Hand-over after the visit on Tuesday.

The customer packs construction sets for a large toy company, which reopens prices every January. For next season they need a phone-driven tracked pickup truck that a child of eight or older builds, takes apart and rebuilds. They expect 30,000 kits a year.

**Price.** 17 euros a kit ex works, with tooling spread over three years, and about 3 % less each year after.

**Size, built.** It shares a display bay: at most 230 long, 175 wide and 145 mm high, and at most 550 g.

**Use**
- Carries a 100 g toy in the bed.
- Loaded, at least 0.2 m/s on a hard floor. Never above 0.6 m/s, because children drive it on tables.
- Climbs a 10 degree board, crosses a 12 mm door strip and turns on the spot, all loaded.
- 0.7 hours of driving on a charge, from a 3.7 V supply inside. It charges from any 5 V USB-C lead and must not drive while plugged in.
- Children will hold the tracks still. Nothing may burn out.
- They will also push parts into the drive with up to 40 N.
- Indoors, on carpet, with fluff and crumbs. No water.
- EN 71-1 and EN 62115. The battery may be reached only with a tool.

**Must fit the common pin-and-beam system the child already owns**
- 8 mm hole pitch.
- Pin holes 4.9 mm, with a recess 6.2 wide and 0.8 deep at each mouth.
- Cross-shaped axles 4.75 mm over the tips, with arms 1.85 mm thick.

**Our plant.** We are an injection moulder of hard plastics. We have no rubber press and no over-moulding, and our moulds take four side slides at most. The electrical line is a few people with screwdrivers and hand presses, with no welding or gluing station.

# The design

**1. What the tracks must pull**

At the limits the truck weighs 550 + 100 = 650 g, or 6.4 N. A 10 degree board takes 6.4 × sin 10° = 1.1 N. I double that for friction in the tracks, which gives 2.2 N, or 1.1 N a track. A stalled track and a 40 N push on the drive are the two abuse cases.

**2. One closed drive module**

Loose gearmotors, a battery box and a receiver would need several cases, and leads that a child can plug wrongly or pull out. One case holds both motors, gears, board and cell. It keeps most fluff off the fine gears and offers six grid holes a side, with a blind bearing for the rear axle. Without the stops and guards at the outer gears it is 87.8 × 39.8 × 55.8 mm, and its top is the floor of the bed.

**3. Motors side by side**

Brushed size 130 motors are the cheap choice. Each is 27.3 mm long with its tail. Two end to end need 54.6 mm, and the case is 52.6 mm wide inside, before any gears. So they lie side by side, one 7.8 mm above the output axis and one 7.8 mm below, with 0.5 mm between their flats. Each drives its own side. Turned half round, the same gear plate, pinion and gears serve both sides.

**4. A ratio between two speed limits**

- Inside, 10:34, 12:32 and 12:36 give 27.2:1. With a ten-tooth sprocket, 117.8 mm a turn, that alone would run at 10,000 / 27.2 × 0.1178 / 60 = 0.72 m/s, which is too fast.
- An outer pair of 12:20 brings it to 45.3:1 and 0.43 m/s unloaded. At module 1 its centres are 16 mm apart, two grid steps, so the child can fit it. Swapped, the two gears fit as well and give 16.3:1, or 1.2 m/s. Two 16-tooth gears of the child's own would fit too, and give 27.2:1 and 0.72 m/s. So the case has a stop 7.75 mm above the output's axis. The 12-tooth gear measures 7.25 mm to its tips and passes it, but one of 16 teeth would need 9 mm.
- A stalled motor gives about 2.4 mN m. At 92 % a stage, 2.4 × 45.3 × 0.92⁴ = 78 mN m at the sprocket. I rate it at 30 mN m running.
- The sprocket's pitch radius is 19.1 mm, so a track pulls 30 / 19.1 = 1.6 N against the 1.1 N needed, and 4.1 N at stall.
- The last inner pair carries 51 mN m / 9 mm = 5.7 N at stall. On teeth 2.6 wide, with a form factor of 0.3, that is 5.7 / (2.6 × 0.5 × 0.3) = 15 MPa.
- Each mesh pairs acetal with nylon, so that no gear runs on its own material.

**5. Hard links, and slack without a tensioner**

We can't mould a rubber band, and buying one adds a price to defend every January. Each track is 36 acetal links that snap together, all from one mould. The price is less grip on smooth floors.

The taut loop needs 423.9 mm. Pulled tight, a link measures 11.78 − 0.04 + 0.1 = 11.84 mm, so the track is 426.2 mm long and has 2.3 mm of slack. An error of 0.05 mm in every link moves that to between 0.5 and 4.1 mm. If the 2.3 mm hang between the upper wheels, 72 mm apart, the track sags √(3 × 72 × 2.3 / 8) = 7.9 mm, but it meets the side panel at 7 mm. So the panel's top must come down before release, and the link mould must be tuned.

The sprocket is 4.4 wide and runs in the 5.2 mm gap between the clips. On the ground, the links' cheeks run 0.45 mm from an inner guide wheel.

**6. Over the strip, and round on the spot**

- The front idler stands 8 mm higher than the rear sprocket, so the track rises at about 15 degrees in front.
- The lowest pieces between the tracks are the covers round the 20-tooth gears, 13.2 mm above the floor.
- The truck stands on lower guide wheels 72 mm apart, and the tracks are 118 mm apart. With friction of 0.5, turning takes 0.5 × 6.4 × 36 = 115 N mm, or 115 / 118 = 1.0 N a track. Half of the 1.1 N in section 1 is track friction, which makes it 1.5 N.

**7. Width in layers of 8 mm**

From the middle out come the case, uprights with the outer gears, inner rail, track rail, wheel arms, and outer wheels. The tracks are 38 wide and end at 156 mm overall.

The outer gears could pinch a finger, so each pair runs in a cover with 0.5 mm of air and a 1.4 mm wall. One pin holds it to the beam that carries the rear axle, the axle's bush keeps it upright, and the same cover fits both sides. The 20-tooth gear hangs 7 mm below the case, so a guard on the case closes its inner side there.

The rear axle turns on its tips in the case and in a beam 24 mm further out. The sprocket overhangs that beam by 11 mm. At stall the bending moment there is 4.1 × 11 = 45 N mm, on a section modulus of 7.6 mm³: 6 MPa.

**8. A pickup from shared pieces**

Bed, cab, bonnet and roof are mostly straight beams, pins and axles, and one mould serves all colours of a shape. The wings, side panels, roof edges, lamps and steering wheel are there mainly for looks. One sprocket serves as driver and idler. Pins are 0.08 mm larger than their holes, slotted and lipped. Cross holes grip an axle on two tips only, so that they spring.

**9. When a child holds the tracks**

A stalled motor draws 0.9 A, and its bridge carries 1.5 A. The controller stops it after a second above 0.6 A. If that fails, a comparator on the motor's shunt cuts the supply of both drives, also after a second above 0.6 A, until the truck is switched off and on. A resettable fuse that holds 0.5 A might not trip, as such fuses are sure to only at about 1.0 A. The 0.9 A are for a full cell of 4.2 V, and fall to 0.9 × 3.0 / 4.2 = 0.64 A at 3.0 V. That is close to the limit, and a hot winding draws less. A plugged charging lead stops the drives.

All leads stay inside the case, on plugs that go straight down into the open left half. The motors' leads have a service loop, and the cell's leads run along the top wall.

**Making**

- Beams, wheels, sprockets, panels, gear covers and case: ABS, injection moulded. Beams with all their holes one way need two plates only. Frames take four slides, our limit. The slide for the slots in the case's underside also shapes the back of its gear guard.
- Links, pins, axles and gear plates: acetal, because they slide or spring.
- Lamps and light guide: polycarbonate, from polished cavities.
- Gears: pin-gated on an end, never on a tooth.
- Bought: motors with their capacitors, 3.7 V 700 mAh cell, steel gear pins, eleven 2.2 mm tapping screws, switch, foam tape, plugs and sockets. The board is FR4.

**Assembly at the plant**

1. Snap a motor into each gear plate, then press on the pinion. At 6.25 mm it won't pass the plate's 6.2 mm hole.
2. Put pins and gears into each shell, grease them, and fix the plate with three screws.
3. Tape the cell into the left half, screw in the board with its switch cap, set the light guide and push in the plugs.
4. Close the case with three screws and test it.

**Assembly by the child**

1. Chassis, bed frame and nose round the module.
2. Bed, cab, bonnet, roof and windscreen.
3. Axles, outer gears and their covers, rails, wheel arms, side panels, sprockets and wheels.
4. Tracks last.

For service, take the module out of the truck and undo three screws. The cell's tape has a pull tab.

**Check against the brief**

- Size: met. About 204 × 156 × 128 mm, of 230 × 175 × 145, over tracks, bumper and roof lamps.
- Mass: 485 g by estimate, of 550 g allowed. To be weighed.
- 100 g in the bed: met for strength, with 1 N on the case's 2 mm top wall: even a 10 mm strip from side wall to seam sees only 1 × 26.3 / (10 × 2² / 6) = 4 MPa, and ABS bears about 40. The switch knob stands 1.8 mm proud in the middle of the bed, so a flat toy rests on it and may slide it. If it does, the knob must be sunk. To be tested.
- Speed: 0.43 m/s unloaded, and 0.43 × 4.2 / 3.7 = 0.49 m/s with a full cell. At 3.0 V, with 0.35 m/s unloaded and 56 mN m at stall, track friction of 0.55 N × 19.1 mm = 10.5 mN m leaves 0.35 × (1 − 10.5/56) = 0.28 m/s. To be tested, also with a full cell. The stop at the output keeps out the outer pairs that would pass 0.6 m/s.
- 10 degree board: the pull is enough. Grip of hard links on smooth wood is to be tested.
- 12 mm strip: clearance met under the gear covers, with 15.1 − 0.5 − 1.4 = 13.2 mm. The climb is to be tested.
- Turning on the spot: 1.5 N needed on a hard floor against 1.6 N, a thin margin. To be tested, also on carpet; if it fails, the lower wheels must stand closer.
- 0.7 hours: 0.7 Ah / (2 × 0.42 + 0.02 A) = 0.8 h on estimated currents. To be tested.
- USB-C charging, no driving when plugged in: provided on the board, to be tested. Leads with USB-C at both ends also need a 5.1 kΩ resistor on each CC pin, not listed yet.
- Held tracks: on a full cell the controller protects the motors, and the comparators do if it fails. Not so for a hot motor on a low cell, whose stall may stay under 0.6 A. Both limits must fall with the cell's voltage before release. Heating is to be tested, also in that case.
- 40 N push: met by estimate at the outputs and the rear axles, and to be tested. Not met at the grid holes ahead of the motors. I estimate that a gear plate of 1.6 mm would bend 0.4 mm. With 0.2 mm of play before that, the output wheel could close its 0.5 mm gap and rub on the next wheel. So the plate is 2.4 mm thick between its screws, which brings play and bending to 0.2 + 0.4 × (1.6 / 2.4)³ = 0.3 mm. The output's thrust ring is 0.9 mm wide and carries 40 N / 13 mm² = 3 MPa. The rear axles' holes in the case are closed at the inner end, as an axle pushed in too far could otherwise reach the board. That end is 1.6 mm thick and shears at 40 / (π × 4.9 × 1.6) = 1.6 MPa. The three grid holes a side ahead of the motors are still open inward. When the child has taken their pins out, an axle pushed through can reach the cell's leads. The other three a side are open too, onto the edge of the gear plate, which isn't worked out for 40 N. All six must be closed, behind the pins' lips, before the truck is released.
- Grid system: met, at the given sizes.
- Fluff: to be tested. The inner gears are closed in, but for slots of 1.2 mm beside the grid holes, the bores of the hollow pins and the opening round the charge socket. The covers of the outer gears leave gaps of 0.2 to 0.4 mm, which hair can still pass.
- EN 71-1 and EN 62115: to be tested, above all fingers and hair at the gear covers. A truck built without them runs all the same, with its outer gears open, so the building steps must show them and warn of it. Whether a warning is enough stays open and must be asked of the test house; if not, the drive must not go together without them. The covers cost one mould. The cell lies behind screws, but its leads are within reach until the grid holes are closed.
- Plant limits: met, if the board and the motors' leads are bought in ready soldered.
- Price: not costed. The 65 moulded shapes, over 90,000 kits, and the bought parts must be set against 17 euros and the yearly 3 % first. Served by brushed motors without encoders, drive parts that serve both sides, shared moulds, and no tensioner or suspension. Without encoders, it may not run quite straight.

design.py (build123d, millimetres) builds the pieces and their assembly, and ends with product, the parts list, where each made piece names the folder of its shop programs. Part 1 of 3:

FILE: design.py
"""A tracked pickup, built from pins, axles and beams round one drive module.

x runs across the truck toward its left side, the nose points to -y, the floor is z = 0.
"""

import math
from contextlib import contextmanager
from functools import cache

from build123d import *


# ---------------------------------------------------------------- the pin-and-beam system
PITCH = 8  # hole grid of the common pin-and-beam system
HALF = PITCH / 2
BEAM_W, BEAM_T = 7.4, 7.8  # across and along the holes
HOLE = 4.9  # pin hole of that system
RECESS_D, RECESS_H = 6.2, 0.8  # at each mouth, for a pin's collar or lip
POCKET_W, POCKET_H, POCKET_WALL = 5.2, 3, 1  # coring between two holes
AXLE_D, AXLE_ARM, AXLE_FILLET = 4.75, 1.85, 0.3  # cross axle of that system
GRIP = 0.08  # a friction pin, stud or axle is this much larger than the waist of its hole; block moulds are tuned to 0.02
CROSS_PLAY = 0.04  # a cross hole grips two tips only and springs oval, at about 15 N; elsewhere it has this play
END_PLAY = 0.2  # a piece of n units is this much shorter than n pitches
PIN_D, PIN_BORE = HOLE + GRIP, 3.1  # friction pin of that system
PIN_COLLAR_D, PIN_COLLAR_L = 5.9, 1.6
PIN_LIP_D, PIN_LIP_L, PIN_RAMP = 5.6, 0.8, 0.25  # ramped both ways: on at about 20 N, off at about 30
PIN_SLOT_W, PIN_SLOT_L = 1.2, 6.6
STUD_L, STUD_BORE, STUD_SLOT = 3.8, 2.8, 0.8  # stud of lamps and caps
BUSH_WAIST, BUSH_FLANGE = 6.6, 1.2
ELBOW_LEG, ELBOW_BEND = 12, 6
RELIEF_D = 2.4  # coring behind a blind cross hole
LEAD_IN = 0.3
DRAFT, BORE_DRAFT = 1, 0.6  # degrees, outside and in holes
BORE_LEAN = math.tan(math.radians(BORE_DRAFT))

# Rows of the grid, from the floor up.
REAR_AXLE_Z = 26
CHASSIS_Z, SILL_Z, FLOOR_Z, ROOF_Z = (REAR_AXLE_Z + row * PITCH for row in (1, 4, 5, 10))
# Layers of the grid, from the middle out.
FRAME_X, SIDE_X, RAIL_X, TRACK_RAIL_X, ARM_X, OUTER_X = (layer * PITCH for layer in range(3, 9))

# Stations of the grid, from the tail forward.
BED_Y, CAB_Y = 64, -40  # middles of the bed's frame and of the cab's two
CAB_WALL_Y, GRILLE_Y = BED_Y - 4 * PITCH, CAB_Y - 5 * PITCH
REAR_STRUT_Y, BED_POST_Y, FRONT_STRUT_Y, DOOR_Y = 56, 40, 24, 16  # where the chassis is pinned to the module
RAIL_PIN_YS, FRAME_PIN_YS = (64, 48, 16, -16), (-8, -48)  # rail to rail, and rail to lower frame
NOSE_POST_YS, APRON_Y = (-64, -72), GRILLE_Y - PITCH

# ---------------------------------------------------------------- running gear
TRACK_X, TRACK_W = 59, 38
LINKS, LINK_PITCH, LINK_GAP = 36, 11.78, 0.6  # the taut loop needs 423.9; as in all such kits there is no tensioner
PLATE_IN, PLATE_OUT, GROUSER_OUT = 3.3, 5, 6  # heights over the line of the hinges
GROUSER_Y, GROUSER_W = 4, 1.4
LINK_HOLE_X = PITCH
BAR_D, CHEEK_D, CHEEK_X, CHEEK_T = 2.6, 4.8, 5, 1.6  # hinge bar between two cheeks
CHEEK_BEVEL = 0.6  # the cheeks are the track's guide horns: they run along the inner road wheels
CLIP_D, CLIP_BORE, CLIP_MOUTH, CLIP_X, CLIP_T = 5.2, 2.8, 2, 2.6, 2.2  # the clips snap over the next bar
CLIP_SET = 0.04  # the bore lies this much short of the hinge: a pulled track has 2.3 of slack, 0.5 to 4.1 with links 0.05 off
SPROCKET_TEETH, SPROCKET_TIP, SPROCKET_RIM = 10, 21, 16
SPROCKET_W, SPROCKET_WEB, SPROCKET_HUB, TOOTH_BEVEL = 4.4, 1.8, 13.8, 1.1
RUN_A_TURN = SPROCKET_TEETH * LINK_PITCH
SPROCKET_R = LINK_PITCH / 2 / math.sin(math.pi / SPROCKET_TEETH)
WHEEL_D, WHEEL_W, WHEEL_HOLES, WHEEL_GROOVE, WHEEL_DISH = 24, 3.9, 6, 0.6, 0.4
WHEEL_X, INNER_WHEEL_X = OUTER_X + PITCH + HALF / 2, TRACK_RAIL_X + HALF / 2  # a lower axle has a wheel on each side of its bearing
REAR_AXLE, FRONT_AXLE = (80, REAR_AXLE_Z), (-72, CHASSIS_Z)  # y, z
ARM_YS = (32, -40)  # hubs of the two wheel arms
ARM_LOWER, ARM_UPPER = (0, -19.2), (-8, 10.4)  # guide wheels, from the arm's hub
ARM_SLEEVE = 2 * PITCH - END_PLAY  # the long bearing of an upper axle, which has one wheel only
PANEL_L, PANEL_H, PANEL_DEPTH, PANEL_CROWN = 63.6, 19, 9.5, 5
PANEL_Y, PANEL_Z, PANEL_BACK, PANEL_PINS = -12, CHASSIS_Z, 61, 24  # the top run may sag 7 before it meets the panel
SKIN = 1.4  # wall of panels and wings

# ---------------------------------------------------------------- body
BUMPER_Y, BUMPER_Z = APRON_Y - PITCH, REAR_AXLE_Z + 2 * PITCH  # lower bar of the hoop
SCREEN_TOP_Y, RAKE, PILLAR_L = -24, 12, 32
BONNET_SLOPE = 3
BONNET_AXLES = (2, 4)  # holes of the bonnet that carry the wings
WING_Y, WING_IN = -48, 12.1  # rear pin and inner edge
WING_REAR, WING_FRONT = (-43, 38.6, 66), (-82, 37.6, 71.5)  # y, and x and z of the shoulder's foot
WING_FLAT = 20  # the top is flat out to here
WING_SEAM_W, WING_SEAM_DEPTH = 0.8, 0.3  # a seam runs from the front pin over the shoulder
EDGE_L, EDGE_BULGE, EDGE_TOP, EDGE_BOTTOM = 56, 3, 6, -5  # curved cheek of the roof
RACK_POST_YS = (24, -8)
LAMP_D, SPOT_D, HEADLAMP_L, TAIL_LAMP_L, LAMP_T = 7.6, 11, 12, 15.6, 3.2
STEERING_D, STEERING_RIM, STEERING_AT = 16, 2.2, (HALF, DOOR_Y - 5 * PITCH)

# ---------------------------------------------------------------- drive module
# Its pieces are drawn about the output axis: their x is the truck's y, their y the truck's z.
OUTPUT = (REAR_AXLE[0], REAR_AXLE_Z + 2 * PITCH)
CASE_FRONT, CASE_REAR, CASE_H, CASE_HALF = -75.9, 11.9, 39.8, 27.9
CASE_WALL, CASE_SIDE, CASE_CORNER, CASE_DRAFT = 2, 1.6, 3.9, 0.6
CASE_LIP, CASE_LIP_H = 0.95, 1.5
SLEEVE_FROM, LIP_WINDOW = CASE_HALF - BEAM_T + RECESS_H, 1.2  # a pin's lip springs out behind its sleeve
CASE_HOLES = [(y, SILL_Z) for y in (DOOR_Y, FRONT_STRUT_Y, BED_POST_Y, REAR_STRUT_Y)] + [(FRONT_STRUT_Y, REAR_AXLE_Z), (REAR_STRUT_Y, REAR_AXLE_Z), REAR_AXLE]  # the truck's y, z
CASE_SCREWS = [(-48.5, 8), (-48.5, -8), (7.2, 15.2)]
SCREW_D, SCREW_PILOT, SCREW_CLEAR, SCREW_WELL = 2.2, 1.75, 2.5, 4.8
SCREW_L, SCREW_SEAT = 9.5, 2.5
GEAR_PLATE_Z, GEAR_PLATE_T, GEAR_PLATE_H = 15, 1.6, 34
GEAR_PAD_T, GEAR_PAD_SPAN, GEAR_PAD_W, HEAD_ROOM = 0.8, (-18, 8.4), 20.8, 5.2  # a pad thickens the plate between its screws, and clears their heads
GEAR_PLATE_SCREWS = [(-14, 13.5), (-14, -13.5)]
THRUST_SCREW, THRUST_RIM, THRUST_WEB = (7.3, -9.2), 2.1, 3  # behind the output: it holds the plate when an axle is pushed in
PLATE_SCREWS = [*GEAR_PLATE_SCREWS, THRUST_SCREW]
OUTPUT_ROOM, POST_ROOM = 19.7, 5.6  # kept free round the output wheel and round the board's posts
BOARD_SCREWS, POST_CORE_D, POST_CORE_FROM = [(-6, 13.5), (-6, -13.5)], 2.3, 14.5  # the posts are cored from outside
FINE = 0.5  # module of the gears inside
STAGES = [(10, 34), (12, 32), (12, 36)]  # teeth of pinion and wheel, from the motor on
TRANSFER = (12, 20)  # block gears of module 1, from the output to the rear axle
ADDENDUM, DEDENDUM, SHIFT, BACKLASH = 1.05, 1.3, 0.2, 0.2  # in modules; the long teeth stay in contact 0.25 further apart
COVER_ROOMS = (TRANSFER[0] / 2 + ADDENDUM + SHIFT + 0.5, TRANSFER[1] / 2 + ADDENDUM - SHIFT + 0.5)  # radii kept free round the outer gears
GEAR_STOP_W = 6  # the stop over the output, which a gear of 16 teeth doesn't pass
AXLE_STOP = CASE_HALF - PITCH  # the rear axle's hole ends here
GEAR_LEVELS = [(16.9, 18.5), (19, 21.1), (21.6, 24.2)]  # faces of the three wheels
GEAR_END, GEAR_BOSS = 24.5, 3.5  # the shell's bosses begin here
GEAR_PIN_D, GEAR_PIN_L, GEAR_BORE = 1.5, 12, 1.65
OUTPUT_HUB, OUTPUT_SHOULDER, OUTPUT_STUB, RUN = 6.8, 5.6, 3, 0.2
SECOND_PIN = -FINE * sum(STAGES[2]) / 2
FIRST_PIN = SECOND_PIN - FINE * sum(STAGES[1]) / 2
MOTOR_OFFSET = 7.8  # one motor lies above the output, the other below
MOTOR_AT = FIRST_PIN - math.sqrt((FINE * sum(STAGES[0]) / 2) ** 2 - MOTOR_OFFSET**2)
MOTOR_D, MOTOR_FLATS, MOTOR_L, MOTOR_CAP, MOTOR_TABS, MOTOR_TAB_X = 20.1, 15.1, 25, 5, 3, 6.6  # size 130
MOTOR_SHAFT, MOTOR_SHAFT_L, MOTOR_BOSS, MOTOR_BOSS_H = 2, 9, 6.1, 1.6
MOTOR_TAIL, MOTOR_TAIL_H = 10, 2.3  # rear boss of the FA-130; makers differ, so nothing is centred on it
SUPPRESSOR_D, SUPPRESSOR_L, SUPPRESSOR_Y, SUPPRESSOR_WIRE = 2.2, 3.2, 6.3, 0.4  # axial ceramic capacitor on the end cap
CRADLE_H, CRADLE_T, CRADLE_PLAY, CRADLE_SPAN = 11, 1.5, 0.05, (-4.5, 6)  # two cheeks round the can
HOOK_W, HOOK_T, HOOK_BARB, HOOK_RAMP, HOOK_LEAN = 8, 1.3, 0.45, 2.4, 0.2  # it snaps over the can's rear edge
PINION_L, PINION_GRIP = 4.5, 0.03  # 1.5 % of strain in the acetal
CELL_L, CELL_W, CELL_T, CELL_AT, CELL_DROP, PAD_T = 41.5, 30, 6, -72.8, 2, 1  # pouch cell 603040
PAD_L, PAD_W, PAD_TAB = 14, 24, 25
GUIDE_YS, GUIDE_T, GUIDE_FROM = (-9, 9), 1.4, 17  # ribs that keep the cell's ends
SWITCH_L, SWITCH_W, SWITCH_H, SWITCH_LEVER, SWITCH_TRAVEL = 8.6, 4.4, 4.5, 4, 2
SWITCH_PINS, SWITCH_LEGS, LEVER_X, LEVER_Y = (-2, 0, 2), (-4.1, 4.1), 2, 1.5
# The board lies behind the motors, parallel to the seam, and faces the right half. Its x is the module's, its y points down.
BOARD_FRONT, BOARD_REAR, BOARD_TOP, BOARD_BOTTOM, BOARD_T = -20, 9.4, -16.2, 17.4, 1.6
BOARD_STEP, BOARD_GUSSET, BOARD_CHAMFER = (3.3, -11.3), 2.3, 1  # it clears the rear screw's boss and the case's corner
BOARD_OUTLINE = [
    (BOARD_FRONT, BOARD_TOP), (BOARD_STEP[0], BOARD_TOP), (BOARD_STEP[0], BOARD_STEP[1] - BOARD_GUSSET), (BOARD_STEP[0] + BOARD_GUSSET, BOARD_STEP[1]),
    (BOARD_REAR, BOARD_STEP[1]), (BOARD_REAR, BOARD_BOTTOM - BOARD_CHAMFER), (BOARD_REAR - BOARD_CHAMFER, BOARD_BOTTOM), (BOARD_FRONT, BOARD_BOTTOM),
]
BOARD_AT, BOARD_HOLE = SWITCH_W / 2 + BOARD_T, 2.4  # its back; the switch's lever lies on the seam
SWITCH_AT, LED_AT, USB_AT = (-14.2, -13.9), (-0.5, -13.2), (7.1, 9)  # switch and lamps in the bed's floor, the charge socket in the tail
SOCKETS_AT = {"cell": (-15.8, -7.2), "left motor": (-15.8, 5.6), "right motor": (-15.8, 12.8)}
SOCKET_L, SOCKET_W, SOCKET_H, SOCKET_PITCH, SOCKET_SHIFT, PLUG_TOP = 5.9, 4.5, 6, 2, 0.55, 8  # JST PH, two ways
USB_LEGS, USB_LEG_XS, USB_AXIS = 8.64, (-3, 0.8), 1.6  # USB-C receptacle
USB_WINDOW_L, USB_WINDOW_W = 13.5, 7  # room for a USB-C plug's moulding of 12 x 6.4
LEAD_D, LEAD_BEND, LEAD_APART = 1, 3.5, 1.2
LEAD_LEVEL, LEAD_UNDER, LEAD_WALL, LOOP_X, LOOP_Y = -11.3, 2.7, 16.5, 1, -6  # ways of the leads: over the plugs, past the left motor's tail, along the walls
CAP_L, CAP_W, CAP_FLANGE_L, CAP_FLANGE_W, CAP_FLANGE_T, OVERTRAVEL = 4.4, 4, 11.4, 7.4, 1.2, 0.3
LIGHT_GUIDE_L, LIGHT_GUIDE_W = 4, 2.4

X, Y, Z = Vector(1, 0, 0), Vector(0, 1, 0), Vector(0, 0, 1)
UP = (Align.CENTER, Align.CENTER, Align.MIN)
DOWN = (Align.CENTER, Align.CENTER, Align.MAX)
ALONG_X, ALONG_Y = Rotation(0, 90, 0), Rotation(-90, 0, 0)


def row(cells):
    """Hole centres of a straight beam, from its first hole."""
    return [(k * PITCH, 0) for k in range(cells)]


# Flat beams: runs of hole centres.
FLAT_BEAMS = {
    **{f"beam_{cells}": [row(cells)] for cells in (2, 4, 5, 6, 7, 8, 9, 13, 15)},
    "lever_2": [row(2)],
    "door_rail": [row(6)],
    "rack_bar": [row(9)],
    "angle_beam": [row(5), [(0, 0), (0, PITCH)]],
    "upright": [row(3), [(2 * PITCH, 0), (3 * PITCH, -PITCH)]],
    "tow_eye": [[(-PITCH, 0), (0, -PITCH)], [(0, -PITCH), (PITCH, 0)]],
    "wheel_arm": [row(2), [(0, 0), (0, -PITCH), ARM_LOWER], [(0, 0), ARM_UPPER]],
}
# Which of their holes are crosses.
FLAT_CROSSES = {"lever_2": [(0, 0)], "door_rail": [(PITCH, 0)], "rack_bar": [(0, 0), (8 * PITCH, 0)], "upright": [(0, 0), (2 * PITCH, 0)]}
# Beams with holes two ways, a letter a cell: o and + are a pin hole and a cross along z, O and X along y, E a socket in the end.
MIXED_BEAMS = {
    "cross_block": "+X",
    "corner_block": "+OO",
    "roof_block": "oOo",
    "door": "ooooOXO",
    "bed_sill": "OoOoE",
    "bed_side": "ooooooO",
    "rear_bumper": "OoooooooO",
}
FRAME_CELLS = 7  # across


# ---------------------------------------------------------------- features that many pieces share
def cross(play=0, grip=0):
    """The section of an axle, or of its hole: that is larger by play, but smaller by grip over the tips on x."""
    arm = AXLE_ARM + play
    with BuildSketch() as section:
        for tips, angle in ((AXLE_D - grip, 0), (AXLE_D + play, 90)):
            add(Circle(tips / 2, mode=Mode.PRIVATE) & Rectangle(PITCH, arm, rotation=angle, mode=Mode.PRIVATE))
        fillet(section.vertices().sort_by_distance((0, 0))[:4], AXLE_FILLET)
    return section.sketch


def turned(*outline, axis=Axis.Z):
    """A solid of revolution from points (radius, place along the axis); about z or x."""
    with BuildPart() as solid:
        with BuildSketch(Plane.XZ if axis == Axis.Z else Plane.YX):
            Polygon(*outline, align=None)
        revolve(axis=axis)
    return solid.part


def mouth(waist, beyond):
    """Half the outline of a pin hole, from its waist up to the recess and out."""
    face, floor, r = BEAM_T / 2 + beyond, BEAM_T / 2 - RECESS_H, RECESS_D / 2
    return [(HOLE / 2, waist), (HOLE / 2 + (floor - waist) * BORE_LEAN, floor), (r, floor), (r + (face - floor) * BORE_LEAN, face), (0, face)]


@cache
def pin_hole(beyond=0.5):
    """The room of a pin hole along z, recessed at both mouths."""
    half = mouth(0, beyond)
    return turned(*half, *[(r, -z) for r, z in reversed(half[1:])])


@cache
def side_hole():
    """The room of a pin hole that one core forms from +z, down to where the pin's lip springs out."""
    floor = RECESS_H - BEAM_T / 2 - 0.1
    return turned((0, floor), *mouth(floor, 0.1))


@cache
def stud_hole():
    """The room of a blind hole for a stud, from +z, with coring behind it."""
    return turned((0, -POCKET_H), (RELIEF_D / 2 + 0.3, -POCKET_H), (HOLE / 2 - 0.2, 0), *mouth(0, 0.1))


@cache
def cross_hole(length=BEAM_T, beyond=0.5):
    """The room of a cross hole along z, with a lead-in at both mouths; the waist of a long one is straight."""
    face, land = length / 2, max(length - BEAM_T, 0) / 3
    with BuildPart() as room:
        for way in (Z, -Z):
            extrude(Pos(way * land) * cross(CROSS_PLAY, GRIP), amount=face + beyond - land, dir=way, taper=-BORE_DRAFT)
        if land:
            extrude(cross(CROSS_PLAY, GRIP), amount=land, both=True)
        with Locations(Rotation(0, 0, 0), Rotation(180, 0, 0)):
            add(turned((0, face - 2 * LEAD_IN), (1.3, face - 2 * LEAD_IN), (1.3 + 2 * LEAD_IN + beyond, face + beyond), (0, face + beyond)))
    return room.part


def socket(relief=0):
    """The room of a blind cross hole, from its mouth at z = 0 down; a tapered core may go on behind it."""
    with BuildPart() as room:
        add(cross_hole(2 * PITCH))
        split(bisect_by=Plane.XY)
        if relief:
            Cone(RELIEF_D / 2 - relief / 50, RELIEF_D / 2, relief, align=DOWN)
    return room.part.moved(Location((0, 0, -PITCH)))


@cache
def pocket(span=PITCH):
    """Coring between two holes that lie on x: a channel from recess to recess, and a well in it."""
    floor, ring = BEAM_T / 2 - POCKET_H, HOLE / 2 + POCKET_WALL
    with BuildPart() as upper:
        with BuildSketch(Plane.XY.offset(floor)):
            Rectangle(span, POCKET_W - 0.2)
        extrude(amount=POCKET_H, taper=-BORE_DRAFT)
        with Locations((-span / 2, 0, floor), (span / 2, 0, floor)):
            Cone(ring + POCKET_H * BORE_LEAN, ring, POCKET_H, align=UP, mode=Mode.SUBTRACT)
        with BuildSketch(Plane.XY.offset(BEAM_T / 2 - RECESS_H)):
            Rectangle(span, POCKET_W)
        extrude(amount=2 * RECESS_H, taper=-BORE_DRAFT)
    with BuildPart() as room:
        with Locations(Rotation(0, 0, 0), Rotation(180, 0, 0)):
            add(upper.part)
    return room.part


def gear_outline(module, teeth, shift):
    """Involute teeth of 20 degrees; a tooth points along x."""
    pressure = math.radians(20)
    radius = module * teeth / 2
    base, tip, root = radius * math.cos(pressure), radius + module * (ADDENDUM + shift), radius - module * (DEDENDUM - shift)
    involute = lambda angle: math.tan(angle) - angle
    half = lambda r: (math.pi / 2 + 2 * shift * math.tan(pressure) - BACKLASH / 2) / teeth + involute(pressure) - involute(math.acos(min(base / r, 1)))
    point = lambda r, angle: (r * math.cos(angle), r * math.sin(angle))
    start, step = max(base, root), 2 * math.pi / teeth
    with BuildSketch() as wheel:
        with BuildLine():
            for k in range(teeth):
                for hand in (-1, 1):
                    ThreePointArc(*[point(r, k * step + hand * half(r)) for r in (start, (start + tip) / 2, tip)])
                    if root < start:
                        Line(*[point(r, k * step + hand * half(start)) for r in (root, start)])
                Line(point(tip, k * step - half(tip)), point(tip, k * step + half(tip)))
                Line(point(root, k * step + half(start)), point(root, (k + 1) * step - half(start)))
        make_face()
    return wheel.sketch


def lead_in(d, size=LEAD_IN):
    """The room of a chamfer on a bore whose mouth is on z = 0 and looks toward -z."""
    return turned((0, 0), (d / 2 + size, 0), (d / 2 - 0.1, size + 0.1), (0, size + 0.1))


def flat_beam(name):
    runs, crosses = FLAT_BEAMS[name], FLAT_CROSSES.get(name, [])
    neighbours = [pair for run in runs for pair in zip(run, run[1:])]
    with BuildPart() as beam:
        with BuildSketch():
            for run in runs:
                SlotCenterPoint((Vector(run[0]) + Vector(run[-1])) / 2, run[-1], BEAM_W)
        extrude(amount=BEAM_T / 2, both=True, taper=DRAFT)
        with Locations(*sorted({centre for run in runs for centre in run} - set(crosses))):
            add(pin_hole(), mode=Mode.SUBTRACT)
        for centre in crosses:
            with Locations(centre):
                add(cross_hole(), mode=Mode.SUBTRACT)
        for a, b in neighbours:
            hole, other = (Vector(end) for end in sorted((a, b), key=crosses.__contains__))
            span, way = (other - hole).length, (other - hole).normalized()
            if a in crosses or b in crosses:  # the coring keeps clear of a cross
                if span < PITCH + 1:
                    continue
                span = PITCH
            with Locations(Plane(hole + way * span / 2, x_dir=way, z_dir=Z)):
                add(pocket(span), mode=Mode.SUBTRACT)
    return beam.part


def mixed_beam(name):
    cells = MIXED_BEAMS[name]
    last, reach = (len(cells) - 1) * PITCH, BEAM_T / 2
    with BuildPart() as beam:
        with BuildSketch():
            with Locations((last / 2, 0)):
                SlotCenterToCenter(last, BEAM_T)
            for x, cell in ((0, cells[0]), (last, cells[-1])):
                if cell in "OXE":
                    with Locations((x, 0)):
                        Rectangle(BEAM_T, BEAM_T)
        extrude(amount=reach, both=True, taper=DRAFT)
        for x, cell, way in ((0, cells[0], -1), (last, cells[-1], 1)):
            if cell in "OX":  # this end is round about its side hole
                with BuildSketch(Plane.XZ):
                    with Locations((x + way * PITCH / 2, 0)):
                        Rectangle(PITCH, 2 * PITCH)
                    with Locations((x - way * 0.1, 0)):
                        Circle(reach - 0.01, mode=Mode.SUBTRACT)
                extrude(amount=PITCH, both=True, mode=Mode.SUBTRACT)
        for k, cell in enumerate(cells):
            with Locations(Location((k * PITCH, 0, 0)) * {"O": ALONG_Y, "X": ALONG_Y, "E": ALONG_X}.get(cell, Rotation(0, 0, 0))):
                add(cross_hole() if cell in "+X" else stud_hole() if cell == "E" else pin_hole(0.1), mode=Mode.SUBTRACT)
            if cells[k : k + 2] == "oo":
                with Locations(((k + 0.5) * PITCH, 0)):
                    add(pocket(), mode=Mode.SUBTRACT)
    return beam.part


def frame_holes(cells):
    """Holes of a frame that is so many cells long: through its sides (along x), through its ends and in its corners (along y), and upright."""
    side, end = (FRAME_CELLS - 1) / 2 * PITCH, (cells - 1) / 2 * PITCH
    return (
        [(s * side, k * PITCH - end) for s in (-1, 1) for k in range(1, cells - 1)],
        [(k * PITCH - side, s * end) for s in (-1, 1) for k in range(2, FRAME_CELLS - 1, 2)],
        [(hand * side, s * end) for s in (-1, 1) for hand in (-1, 1)],
        [(k * PITCH - side, s * end) for s in (-1, 1) for k in range(1, FRAME_CELLS, 2)],
    )


def frame(cells):
    width, length = (FRAME_CELLS - 1) * PITCH, (cells - 1) * PITCH
    sides, ends, corners, upright = frame_holes(cells)
    inner_sides = [(x - math.copysign(BEAM_T / 2, x), y) for x, y in sides]
    inner_ends = [(x, y - math.copysign(BEAM_T / 2, y)) for x, y in ends]
    with BuildPart() as part:
        with BuildSketch():
            RectangleRounded(width + BEAM_T, length + BEAM_T, 0.6)
        extrude(amount=BEAM_T / 2, both=True, taper=DRAFT)
        with BuildSketch():  # the window; its notches take the pins' lips, and are open both ways for the mould
            Rectangle(width - BEAM_T, length - BEAM_T)
            with Locations(*inner_sides):
                Rectangle(2 * RECESS_H, RECESS_D)
            with Locations(*inner_ends):
                Rectangle(RECESS_D, 2 * RECESS_H)
        extrude(amount=BEAM_T / 2, both=True, taper=-DRAFT, mode=Mode.SUBTRACT)
        with Locations(*[Plane(at, z_dir=at[0] * X) for at in sides], *[Plane(at, z_dir=at[1] * Y) for at in ends]):
            add(side_hole(), mode=Mode.SUBTRACT)
        with Locations(*[Plane(at, z_dir=at[1] * Y) for at in corners]):
            add(stud_hole(), mode=Mode.SUBTRACT)
        with Locations(*upright):
            add(pin_hole(0.1), mode=Mode.SUBTRACT)
        with BuildSketch(Plane.XY.offset(BEAM_T / 2), Plane.XY.offset(-BEAM_T / 2)):  # coring between the side holes
            with GridLocations(width, PITCH, 2, cells - 3):
                Rectangle(POCKET_W - 0.8, 1.3)
        extrude(amount=POCKET_H - 0.5, both=True, mode=Mode.SUBTRACT)
    return part.part


def pin_bore(tip):
    return turned((0, 0), (PIN_BORE / 2 - tip / 100, 0), (PIN_BORE / 2, tip), (0, tip), axis=Axis.X)


def pin_end(length):
    """A friction pin from the middle of its collar to its tip, along x: a slotted tube with a lip at its end."""
    r, lip = PIN_D / 2, PIN_LIP_D / 2
    tip = length - END_PLAY / 2
    outline = [(0, 0), (PIN_COLLAR_D / 2, 0), (PIN_COLLAR_D / 2, PIN_COLLAR_L / 2), (r, PIN_COLLAR_L / 2)]
    if length > PITCH:  # the ring between the two slots can't spring, and so clears the hole
        outline += [(r, PITCH - 1.8), (r - GRIP, PITCH - 1.2), (r - GRIP, PITCH + 1.8), (r, PITCH + 2.4)]
    crest = tip - PIN_LIP_L + PIN_RAMP
    outline += [(r, tip - PIN_LIP_L), (lip, crest), (lip, crest + 0.1), (r - 0.1, tip), (0, tip)]
    with BuildPart() as end:
        add(turned(*outline, axis=Axis.X))
        add(pin_bore(tip), mode=Mode.SUBTRACT)
        with BuildSketch():
            with Locations((tip, 0)):
                SlotOverall(2 * PIN_SLOT_L, PIN_SLOT_W)
            if length > PITCH:
                with Locations((HALF + 0.3, 0)):
                    SlotOverall(PITCH - 2, PIN_SLOT_W)
        extrude(amount=PITCH, both=True, mode=Mode.SUBTRACT)
        with BuildSketch(Plane.YZ.offset(tip)):  # the lip runs out toward the slot, so that the squeezed halves pass the hole
            Circle(PITCH)
            SlotOverall(PIN_LIP_D + GRIP, HOLE, mode=Mode.SUBTRACT)
        extrude(amount=-PIN_LIP_L - 0.2, mode=Mode.SUBTRACT)
    return end.part


def axle(units):
    half, r = (units * PITCH - END_PLAY) / 2, AXLE_D / 2
    with BuildPart() as part:
        extrude(Plane.YZ * cross(), amount=half, both=True)
        add(turned((0, -half), (r - 0.6, -half), (r + 0.4, 1 - half), (r + 0.4, half - 1), (r - 0.6, half), (0, half), axis=Axis.X), mode=Mode.INTERSECT)
    return part.part


def lamp(diameter):
    """A domed lens on a hollow stud; it seats on z = 0."""
    r = diameter / 2
    with BuildPart() as part:
        with BuildSketch(Plane.XZ):
            with BuildLine():
                Polyline((r - 0.05, LAMP_T - 1.2), (r, 0), (0, 0), (0, LAMP_T))
                TangentArc((0, LAMP_T), (r - 0.05, LAMP_T - 1.2), tangent=(1, 0))
            make_face()
        revolve()
        add(stud())
    return part.part


def stud():
    """It tapers as the hole does, and is slit, so that it grips by springing."""
    root, tip = (PIN_D / 2 + rest * BORE_LEAN for rest in (BEAM_T / 2, BEAM_T / 2 - STUD_L + LEAD_IN))
    with BuildPart() as part:
        add(turned((STUD_BORE / 2, 0), (root, 0), (tip, LEAD_IN - STUD_L), (tip - LEAD_IN / 2, -STUD_L), (STUD_BORE / 2 + 0.05, -STUD_L)))
        with BuildSketch(Plane.XY.offset(-LEAD_IN)):
            Rectangle(PITCH, STUD_SLOT)
        extrude(amount=STUD_L, dir=-Z, taper=-DRAFT, mode=Mode.SUBTRACT)
    return part.part


# ---------------------------------------------------------------- beams and frames
def make_beam_2():
    return flat_beam("beam_2")


def make_beam_4():
    return flat_beam("beam_4")


def make_beam_5():
    return flat_beam("beam_5")


def make_beam_6():
    return flat_beam("beam_6")


def make_beam_7():
    return flat_beam("beam_7")


def make_beam_8():
    return flat_beam("beam_8")


def make_beam_9():
    return flat_beam("beam_9")


def make_beam_13():
    return flat_beam("beam_13")


def make_beam_15():
    return flat_beam("beam_15")


def make_lever_2():
    return flat_beam("lever_2")


def make_door_rail():
    return flat_beam("door_rail")


def make_rack_bar():
    return flat_beam("rack_bar")


def make_angle_beam():
    return flat_beam("angle_beam")


def make_upright():
    return flat_beam("upright")


def make_tow_eye():
    return flat_beam("tow_eye")


def make_wheel_arm():
    """Its two axle holes are plain bearings, without recesses."""
    r = HOLE / 2
    with BuildPart() as arm:
        add(flat_beam("wheel_arm"))
        for at, end in ((ARM_LOWER, BEAM_T / 2), (ARM_UPPER, ARM_SLEEVE / 2)):
            with BuildSketch():
                with Locations(at):
                    Circle(BEAM_W / 2 - 0.05)
            extrude(amount=end, both=True, taper=BORE_DRAFT)
            half = [(r + (end - LEAD_IN) * BORE_LEAN, end - LEAD_IN), (r + end * BORE_LEAN + LEAD_IN, end), (0, end)]
            bore = turned((r, 0), *half, *[(radius, -z) for radius, z in reversed(half)])
            with Locations(at):
                add(bore, mode=Mode.SUBTRACT)
    return arm.part


def make_cross_block():
    return mixed_beam("cross_block")


def make_corner_block():
    return mixed_beam("corner_block")


def make_roof_block():
    return mixed_beam("roof_block")


def make_door():
    return mixed_beam("door")


def make_bed_sill():
    return mixed_beam("bed_sill")


def make_bed_side():
    return mixed_beam("bed_side")


def make_rear_bumper():
    return mixed_beam("rear_bumper")


def make_frame_9():
    return frame(9)


def make_frame_11():
    return frame(11)


# ---------------------------------------------------------------- pins, axles and connectors
def make_pin():
    with BuildPart() as pin:
        with PolarLocations(0, 2):
            add(pin_end(PITCH))
    return pin.part


def make_long_pin():
    with BuildPart() as pin:
        add(pin_end(2 * PITCH))
        add(pin_end(PITCH), rotation=(0, 0, 180))
    return pin.part


def make_axle_pin():
    with BuildPart() as pin:
        add(axle(2))
        split(bisect_by=Plane.YZ)
        add(pin_end(PITCH), rotation=(0, 0, 180))
    return pin.part


def make_axle_2():
    return axle(2)


def make_axle_4():
    return axle(4)


def make_axle_5():
    return axle(5)


def make_axle_6():
    return axle(6)


def make_axle_7():
    return axle(7)


def make_axle_8():
    return axle(8)


def make_axle_9():
    return axle(9)


def make_bush():
    face, r, waist = BEAM_T / 2, BEAM_W / 2, BUSH_WAIST / 2
    half = [(waist, face - BUSH_FLANGE - 0.4), (r, face - BUSH_FLANGE), (r, face), (0, face)]
    with BuildPart() as bush:
        add(turned(*half, *[(radius, -z) for radius, z in reversed(half)]))
        add(cross_hole(), mode=Mode.SUBTRACT)
    return bush.part


def collar(length):
    with BuildPart() as part:
        with BuildSketch():
            Circle(BEAM_W / 2)
        extrude(amount=length / 2, both=True, taper=DRAFT)
        add(cross_hole(length), mode=Mode.SUBTRACT)
    return part.part


def make_half_bush():
    return collar(WHEEL_W)


def make_joiner():
    return collar(2 * PITCH - END_PLAY)


def make_eye_connector():
    """A cross eye along z on a barrel along x, which ends in a cross socket."""
    end = ELBOW_LEG - END_PLAY / 2
    with BuildPart() as connector:
        with BuildSketch():
            Circle(BEAM_W / 2)
        extrude(amount=BEAM_T / 2, both=True, taper=DRAFT)
        with Locations(ALONG_X):
            Cylinder(BEAM_W / 2 - 0.2, end, align=UP)
        add(cross_hole(), mode=Mode.SUBTRACT)
        with Locations(Location((end, 0, 0)) * ALONG_X):
            add(socket(), mode=Mode.SUBTRACT)
    return connector.part


def make_elbow():
    """A round quarter bend; its legs lie along x and y, and end in cross sockets."""
    end, middle = ELBOW_LEG - END_PLAY / 2, ELBOW_BEND * (1 - math.sqrt(0.5))
    with BuildPart() as elbow:
        with BuildLine() as path:
            FilletPolyline((end, 0), (0, 0), (0, end), radius=ELBOW_BEND)
        with BuildSketch(Plane.YZ.offset(end)):
            Circle(BEAM_W / 2)
        sweep(path=path.line)
        with Locations(Location((end, 0, 0)) * ALONG_X, Location((0, end, 0)) * ALONG_Y):
            add(socket(), mode=Mode.SUBTRACT)
        with Locations((middle, middle, 2)):  # cored from the hidden side
            Cone(RELIEF_D / 2 + 0.1, RELIEF_D / 2, BEAM_W, align=DOWN, mode=Mode.SUBTRACT)
    return elbow.part


def make_lamp():
    return lamp(LAMP_D)


def make_spot_lamp():
    return lamp(SPOT_D)


def make_headlamp():
    with BuildPart() as part:
        with BuildSketch():
            RectangleRounded(HEADLAMP_L, LAMP_D, 2.5)
        extrude(amount=LAMP_T, taper=2 * DRAFT)
        fillet(part.faces().sort_by(Axis.Z)[-1].edges(), 1.6)
        add(stud())
    return part.part


def make_tail_lamp():
    """A flat lens, two cells long, with its stud under the first."""
    with BuildPart() as part:
        with BuildSketch():
            with Locations((HALF, 0)):
                RectangleRounded(TAIL_LAMP_L, LAMP_D, 0.8)
        extrude(amount=LAMP_T - 1, taper=2 * DRAFT)
        chamfer(part.faces().sort_by(Axis.Z)[-1].edges(), LEAD_IN)
        add(stud())
    return part.part


def make_steering_wheel():
    r = (STEERING_D - STEERING_RIM) / 2
    with BuildPart() as wheel:
        Torus(r, STEERING_RIM / 2)
        with BuildSketch():
            with PolarLocations(0, 3):
                Rectangle(r, STEERING_RIM, align=(Align.MIN, Align.CENTER))
        extrude(amount=STEERING_RIM / 3, both=True)
        with BuildSketch():
            Circle(BEAM_W / 2)
        extrude(amount=BEAM_T / 2, both=True, taper=DRAFT)
        add(cross_hole(), mode=Mode.SUBTRACT)
    return wheel.part


def make_square_cap():
    with BuildPart() as cap:
        with BuildSketch():
            Rectangle(BEAM_T, BEAM_T)
        extrude(amount=LAMP_T - 1, taper=2 * DRAFT)
        chamfer(cap.faces().sort_by(Axis.Z)[-1].edges(), LEAD_IN)
        add(stud())
    return cap.part


# ---------------------------------------------------------------- running gear
def make_track_link():
    """x across the track, y along it, z toward the tread; the hinges lie on z = 0."""
    hinge, half = LINK_PITCH / 2, (LINK_PITCH - LINK_GAP) / 2
    with BuildPart() as link:
        with BuildSketch(Plane.XY.offset(PLATE_IN)):
            RectangleRounded(TRACK_W, 2 * half, 0.8)
        extrude(amount=PLATE_OUT - PLATE_IN, taper=2 * DRAFT)
        with BuildSketch(Plane.XY.offset(PLATE_OUT)):
            with GridLocations(0, 2 * GROUSER_Y, 1, 2):
                Rectangle(TRACK_W - 2, GROUSER_W)
        extrude(amount=GROUSER_OUT - PLATE_OUT, taper=10)
        with BuildSketch():
            with GridLocations(2 * LINK_HOLE_X, 0, 2, 1):
                Circle(HOLE / 2)
            with Locations((0, hinge)):  # the mould reaches the bar through this notch
                Rectangle(2 * CHEEK_X, 2 * (hinge - GROUSER_Y) + GROUSER_W + 0.4)
        extrude(amount=PITCH, mode=Mode.SUBTRACT)
        with BuildSketch(Plane.YZ.offset(CHEEK_X), Plane.YZ.offset(-CHEEK_X - CHEEK_T)):
            with Locations((hinge, 0)):
                Circle(CHEEK_D / 2)
            Polygon((hinge - CHEEK_D / 2, 0), (hinge + 1, 0), (half, PLATE_IN), (hinge - CHEEK_D / 2 - 1.4, PLATE_IN), align=None)
        extrude(amount=CHEEK_T, dir=X)
        with BuildSketch(Plane.XZ):
            for s in (-1, 1):
                outer, tip = s * (CHEEK_X + CHEEK_T), -CHEEK_D / 2
                Polygon(*[(outer, 0), (outer, tip), (outer - s * CHEEK_BEVEL, tip)][::-s], align=None)
        extrude(amount=LINK_PITCH, both=True, mode=Mode.SUBTRACT)
        with Locations(Location((0, hinge, 0)) * ALONG_X):
            Cylinder(BAR_D / 2, 2 * CHEEK_X)
        with BuildSketch(Plane.YZ.offset(CLIP_X), Plane.YZ.offset(-CLIP_X - CLIP_T)):
            with Locations((CLIP_SET - hinge, 0)):
                Circle(CLIP_D / 2)
            Polygon((-half, PLATE_IN), (-hinge - 1, 0), (CLIP_D / 2 + CLIP_SET - hinge, 0), (CLIP_D / 2 + 1.4 - hinge, PLATE_IN), align=None)
            with Locations((CLIP_SET - hinge, 0)):
                Circle(CLIP_BORE / 2, mode=Mode.SUBTRACT)
                Polygon((-CLIP_MOUTH / 2, 0), (-CLIP_MOUTH / 2, -1.3), (-CLIP_BORE / 2 - 0.2, -3), (CLIP_BORE / 2 + 0.2, -3), (CLIP_MOUTH / 2, -1.3), (CLIP_MOUTH / 2, 0), align=None, mode=Mode.SUBTRACT)
        extrude(amount=CLIP_T, dir=X)
    return link.part


def make_sprocket():
    """A seat for a hinge bar lies on x."""
    seat, flank = (BAR_D + RUN) / 2, math.radians(28)
    foot = (-seat * math.sin(flank), seat * math.cos(flank))
    mouth = (foot[0] + 4 * math.cos(flank), foot[1] + 4 * math.sin(flank))
    with BuildPart() as sprocket:
        with BuildSketch():
            Circle(SPROCKET_TIP)
            with PolarLocations(SPROCKET_R, SPROCKET_TEETH):
                Circle(seat, mode=Mode.SUBTRACT)
                Polygon((foot[0], -foot[1]), (mouth[0], -mouth[1]), mouth, foot, align=None, mode=Mode.SUBTRACT)
        extrude(amount=SPROCKET_W / 2, both=True)
        with Locations((0, 0, SPROCKET_WEB / 2), Location((0, 0, -SPROCKET_WEB / 2), (180, 0, 0))):
            Cone(SPROCKET_RIM - 0.2, SPROCKET_RIM, SPROCKET_W / 2, align=UP, mode=Mode.SUBTRACT)
        face, start = SPROCKET_W / 2, SPROCKET_TIP - 2 * TOOTH_BEVEL
        for hand in (-1, 1):  # the teeth's sides are bevelled, to find the gap between a link's clips
            add(turned((start, hand * face), (start + 4 * TOOTH_BEVEL, hand * face), (start + 4 * TOOTH_BEVEL, hand * (face - 2 * TOOTH_BEVEL))), mode=Mode.SUBTRACT)
        with BuildSketch():
            Circle(BEAM_W / 2)
        extrude(amount=SPROCKET_HUB / 2, both=True, taper=DRAFT)
        with PolarLocations(1.25 * PITCH, WHEEL_HOLES):
            Cylinder(RECESS_D / 2, SPROCKET_W, mode=Mode.SUBTRACT)
        add(cross_hole(SPROCKET_HUB), mode=Mode.SUBTRACT)
    return sprocket.part


def make_guide_wheel():
    r, face, hub = WHEEL_D / 2, WHEEL_W / 2, BEAM_W / 2
    half = [(r, WHEEL_GROOVE + 0.2), (r, face - LEAD_IN), (r - LEAD_IN, face), (r - 1, face), (r - 1, face - WHEEL_DISH), (hub, face - WHEEL_DISH), (hub, face), (0, face)]
    with BuildPart() as wheel:
        add(turned((r - WHEEL_GROOVE, 0), *half, *[(radius, -z) for radius, z in reversed(half)]))
        with PolarLocations(PITCH, WHEEL_HOLES):
            Cylinder(HOLE / 2, WHEEL_W, mode=Mode.SUBTRACT)
        add(cross_hole(WHEEL_W), mode=Mode.SUBTRACT)
    return wheel.part


def make_gear_12():
    with BuildPart() as gear:
        extrude(gear_outline(1, TRANSFER[0], SHIFT), amount=BEAM_T / 2 - 1, both=True)
        Cylinder(BEAM_W / 2, BEAM_T)
        add(cross_hole(), mode=Mode.SUBTRACT)
    return gear.part


def make_gear_20():
    with BuildPart() as gear:
        extrude(gear_outline(1, TRANSFER[1], -SHIFT), amount=BEAM_T / 2 - 1, both=True)
        with Locations((0, 0, 1), Location((0, 0, -1), (180, 0, 0))):
            Cone(6.6, 6.7, BEAM_T / 2, align=UP, mode=Mode.SUBTRACT)
        with BuildSketch():
            Circle(BEAM_W / 2)
        extrude(amount=BEAM_T / 2, both=True, taper=DRAFT)
        add(cross_hole(), mode=Mode.SUBTRACT)
    return gear.part


# ---------------------------------------------------------------- panels
def panel_body(inset):
    """The side panel's outside, or what lies so far inside it; its rim is on z = 0, its crown toward +z."""
    edge, shoulder, end = PANEL_H / 2 - inset, PANEL_DEPTH - PANEL_CROWN - inset / 2, PANEL_L / 2 - inset
    with BuildPart() as body:
        with BuildSketch(Plane.YZ):
            with BuildLine():
                Polyline((edge - 0.15, shoulder), (edge, 0), (-edge, 0), (0.15 - edge, shoulder))
                ThreePointArc((0.15 - edge, shoulder), (0, PANEL_DEPTH - inset), (edge - 0.15, shoulder))
            make_face()
        extrude(amount=end, both=True)
        with BuildSketch():
            Rectangle(2 * end, 2 * PANEL_H)
        extrude(amount=2 * PANEL_DEPTH, taper=2 * DRAFT, mode=Mode.INTERSECT)
    return body.part


def make_gear_cover():
    """A cup over the two outer gears, open toward the case; y is up and z outward, from the middle of the inner rail's layer."""
    back, flare = -BEAM_T / 2, PITCH * BORE_LEAN
    gears = list(zip((PITCH, -PITCH), COVER_ROOMS))
    with BuildPart() as cover:
        for y, r in gears:
            with Locations((0, y, back + SKIN)):
                Cone(r + SKIN - flare, r + SKIN, PITCH + SKIN, align=DOWN)
        for y, r in gears:
            with Locations((0, y, back)):
                Cone(r + flare, r, PITCH + 0.1, align=DOWN, mode=Mode.SUBTRACT)
        with Locations((0, 0, back + SKIN / 2)):
            Cone(BEAM_W / 2, BEAM_W / 2 - flare, BEAM_T - SKIN / 2, align=UP)
        add(pin_hole(), mode=Mode.SUBTRACT)
        with Locations((0, -PITCH, 0)):  # room for the rear axle's bush
            Cylinder(BEAM_W / 2 + 0.3, BEAM_T + 1, mode=Mode.SUBTRACT)
        with Locations((0, PITCH + COVER_ROOMS[0], back - PITCH - 0.1)):  # the case's gear stop fills this notch
            Box(GEAR_STOP_W + 0.6, 6, PITCH - 1.2, align=UP, mode=Mode.SUBTRACT)
    return cover.part


def make_side_panel():
    sole = TRACK_RAIL_X + PITCH / 2 + END_PLAY / 2 - PANEL_BACK
    feet = [(s * PANEL_PINS / 2, CHASSIS_Z - PANEL_Z) for s in (-1, 1)]
    with BuildPart() as panel:
        add(panel_body(0))
        add(panel_body(SKIN), mode=Mode.SUBTRACT)
        with Locations(*[(x, y, sole) for x, y in feet]):  # legs for two axle pins
            Cone(BEAM_W / 2 - 0.3, BEAM_W / 2, 2 * PANEL_DEPTH - sole, align=UP)
        split(bisect_by=Plane.XY.offset(PANEL_DEPTH), keep=Keep.BOTTOM)
        with BuildSketch():
            Rectangle(2 * PANEL_L, 2 * PANEL_H)
        above = extrude(amount=2 * PANEL_DEPTH, mode=Mode.PRIVATE)
        add(above - panel_body(0), mode=Mode.SUBTRACT)
        with Locations(*[Location((x, y, sole), (180, 0, 0)) for x, y in feet]):
            add(socket(relief=PITCH), mode=Mode.SUBTRACT)
    return panel.part


def turn(angle):
    """The direction that lies so many degrees from +y toward +z."""
    return Vector(0, math.cos(math.radians(angle)), math.sin(math.radians(angle)))


# The windscreen leans back from its foot; the bonnet falls forward from the axle that carries that foot.
PILLAR = turn(90 - RAKE)
PILLAR_FOOT = Vector(0, SCREEN_TOP_Y, ROOF_Z) - PILLAR * PILLAR_L
DASH = PILLAR_FOOT - turn(-RAKE) * PITCH
BONNET = -turn(BONNET_SLOPE)


def wing_body(inset, beyond=0):
    """The left wing's outside, or what lies so far inside it, in the truck's y and z about its rear pin; z is outward from its inner edge."""
    with BuildPart() as body:
        for (y, out, foot), way in ((WING_REAR, 1), (WING_FRONT, -1)):
            top = DASH.Z + (y - DASH.Y) * math.tan(math.radians(BONNET_SLOPE)) + BEAM_W / 2 + 0.4 - inset - FLOOR_Z
            flat, side = WING_FLAT - WING_IN, out - inset - WING_IN
            with BuildSketch(Plane.ZY.offset(WING_Y - y - way * beyond)):
                with BuildLine():
                    Polyline((side, foot - FLOOR_Z), (side, -PITCH), (-beyond, -PITCH), (-beyond, top + beyond * 0.04), (flat, top - flat * 0.04))
                    Bezier((flat, top - flat * 0.04), (flat + 6, top - (flat + 6) * 0.04), (side, top - (top - foot + FLOOR_Z) * 0.35), (side, foot - FLOOR_Z))
                make_face()
        loft(ruled=True)
    return body.part


def wing():
    rear, front = WING_REAR[0] - WING_Y, WING_FRONT[0] - WING_Y
    lug_in, lug_out = (SIDE_X + s * BEAM_T / 2 - WING_IN for s in (-1, 1))
    pins = [(0, 0), (-PITCH, 0)]
    sockets = [DASH + BONNET * (hole * PITCH) - Vector(0, WING_Y, FLOOR_Z) for hole in BONNET_AXLES]
    with BuildPart() as part:
        add(wing_body(0))
        with BuildSketch():  # seen from the side, its lower edge rises toward the nose
            Polygon((rear - 0.1, 3 * PITCH), (front + 0.1, 3 * PITCH), (front + 0.1, BEAM_T / 2 + 0.3), (-PITCH - 4, -2), (-PITCH - 2, -BEAM_W / 2 - 0.6), (rear - 2, -BEAM_W / 2 - 0.6), (rear - 0.1, -1), align=None)
        extrude(amount=4 * PITCH, taper=DRAFT, mode=Mode.INTERSECT)
        add(wing_body(SKIN, 0.5), mode=Mode.SUBTRACT)
        with BuildSketch():
            Rectangle(WING_SEAM_W, 3 * PITCH, align=(Align.CENTER, Align.MIN))
        seam = extrude(amount=4 * PITCH, taper=-BORE_DRAFT, mode=Mode.PRIVATE)
        add(Pos(-PITCH, 0) * seam - wing_body(WING_SEAM_DEPTH, 0.5), mode=Mode.SUBTRACT)
        with BuildSketch(Plane.XY.offset(lug_in)):
            with Locations((-PITCH / 2, 0)):
                SlotCenterToCenter(PITCH, BEAM_W + 0.6)
        lug = extrude(amount=2 * PITCH, taper=-DRAFT, mode=Mode.PRIVATE)
        with Locations(*[(at.Y, at.Z, 0) for at in sockets]):  # legs for the bonnet's axles
            legs = Cone(BEAM_W / 2 - 0.5, BEAM_W / 2, 3 * PITCH + 4, align=UP, mode=Mode.PRIVATE)
        add((lug + legs) & wing_body(SKIN / 2, 0.3))
        with Locations(*[Location((at.Y, at.Z, 0), (180, 0, -BONNET_SLOPE)) for at in sockets]):
            add(socket(relief=PITCH - 2), mode=Mode.SUBTRACT)
        with Locations(*[(x, y, (lug_in + lug_out) / 2) for x, y in pins]):
            add(pin_hole(PITCH), mode=Mode.SUBTRACT)
    return part.part


def make_left_wing():
    return wing()


def make_right_wing():
    with BuildPart() as part:
        add(mirror(wing(), about=Plane.YZ, mode=Mode.PRIVATE))
    return part.part


def make_roof_edge():
    """A beam of seven cells with a curved cheek on its +y side; pin holes in the middle take the roof block."""
    back, crown = PITCH / 2 + END_PLAY / 2, 12.5
    with BuildPart() as edge:
        with BuildSketch(Plane.YZ):
            with Locations((back + EDGE_BULGE - crown, 0)):
                Circle(crown)
            Polygon((back, 0), (back + 0.2, -crown), (back + PITCH, -crown), (back + PITCH, crown), (back + 0.2, crown), align=None, mode=Mode.INTERSECT)
        extrude(amount=EDGE_L, both=True)
        with BuildSketch(Plane.XZ):
            half = [(EDGE_L / 2 - 9, EDGE_BOTTOM), (EDGE_L / 2, 0), (EDGE_L / 2 - 1, EDGE_TOP - 2), (EDGE_L / 2 - 14, EDGE_TOP)]
            Polygon(*half, *[(-x, z) for x, z in reversed(half)], align=None)
        extrude(amount=PITCH, both=True, mode=Mode.INTERSECT)
        with BuildSketch():
            SlotCenterToCenter(6 * PITCH, BEAM_T)
            Rectangle(6 * PITCH, back + 0.3, align=(Align.CENTER, Align.MIN))
        extrude(amount=BEAM_T / 2, both=True, taper=DRAFT)
        for k in range(-3, 4):
            with Locations((k * PITCH, 0)):
                add(cross_hole() if abs(k) > 1 else pin_hole(), mode=Mode.SUBTRACT)
        with GridLocations(PITCH, 0, 2, 1):
            add(pocket(), mode=Mode.SUBTRACT)
        with BuildSketch():  # coring behind the cheek
            with Locations(*[(s * k * PITCH, 3) for s in (-1, 1) for k in (1.5, 2.5)]):
                Circle(1)
        extrude(amount=BEAM_T / 2, both=True, taper=-BORE_DRAFT, mode=Mode.SUBTRACT)
    return edge.part


# ---------------------------------------------------------------- drive module
def case_outline(inset):
    with BuildSketch() as outline:
        with Locations(((CASE_FRONT + CASE_REAR) / 2, 0)):
            RectangleRounded(CASE_REAR - CASE_FRONT - 2 * inset, CASE_H - 2 * inset, CASE_CORNER - inset)
    return outline.sketch


def case_notches(side):
    """Openings that the halves share at the seam: the switch's and the light guide's on top, the charge socket's in the tail."""
    top, usb = side * CASE_H / 2, side * (BOARD_AT - BOARD_T - USB_AXIS)
    with BuildPart() as notches:
        for wall, at, width, depth in (
            (Plane.XZ.offset(-top), SWITCH_AT[0], CAP_L + SWITCH_TRAVEL + 2 * OVERTRAVEL, CAP_W / 2 + RUN),
            (Plane.XZ.offset(-top), LED_AT[0], LIGHT_GUIDE_L + RUN, (LIGHT_GUIDE_W + RUN) / 2),
            (Plane.YZ.offset(CASE_REAR), -side * USB_AT[1], USB_WINDOW_L, USB_WINDOW_W / 2 + usb),
        ):
            with BuildSketch(wall):
                with Locations((at, -CASE_LIP_H - 1)):
                    Trapezoid(width + 0.1, depth + CASE_LIP_H + 1, 90 - CASE_DRAFT, align=(Align.CENTER, Align.MIN))
            extrude(amount=CASE_WALL + 0.3, both=True)
    return notches.part


def case_holes(side):
    return [(y - OUTPUT[0], side * (z - OUTPUT[1])) for y, z in CASE_HOLES]


def lip_window(x, y):
    """Where the wall is opened for the lip of the pin at x, y."""
    return Pos(x, math.copysign(CASE_H / 2, y), SLEEVE_FROM) * Box(RECESS_D, 2 * CASE_WALL + 0.6, LIP_WINDOW, align=DOWN, mode=Mode.PRIVATE)


def screw_seat(side):
    """How far from the seam a case screw's well ends: under the head on the right, behind the thread on the left."""
    return SCREW_SEAT if side < 0 else SCREW_L - SCREW_SEAT + 1


def thrust_boss(side):
    """The boss of the screw behind the output. A web ties it to the rear wall, and in the right half to the case screw's boss."""
    (x, y), top = THRUST_SCREW, GEAR_PLATE_Z + GEAR_PLATE_T
    height = CASE_HALF - CASE_SIDE + 0.1 - top
    flare = height * math.tan(math.radians(CASE_DRAFT))
    with BuildPart() as boss:
        with Locations((x, y, top)):
            Cone(SCREW_D, SCREW_D + flare, height, align=UP)
        with BuildSketch(Plane.XY.offset(top)):
            with Locations((x - SCREW_D / 2, y + THRUST_WEB / 2)):
                Rectangle(CASE_REAR - CASE_WALL - x + SCREW_D / 2, THRUST_WEB if side > 0 else 2 * THRUST_WEB, align=(Align.MIN, Align.MAX))
        extrude(amount=height, taper=-CASE_DRAFT)
        with Locations((0, 0, top)):
            Cone(OUTPUT_ROOM / 2, OUTPUT_ROOM / 2 - flare, height, align=UP, mode=Mode.SUBTRACT)
    return boss.part
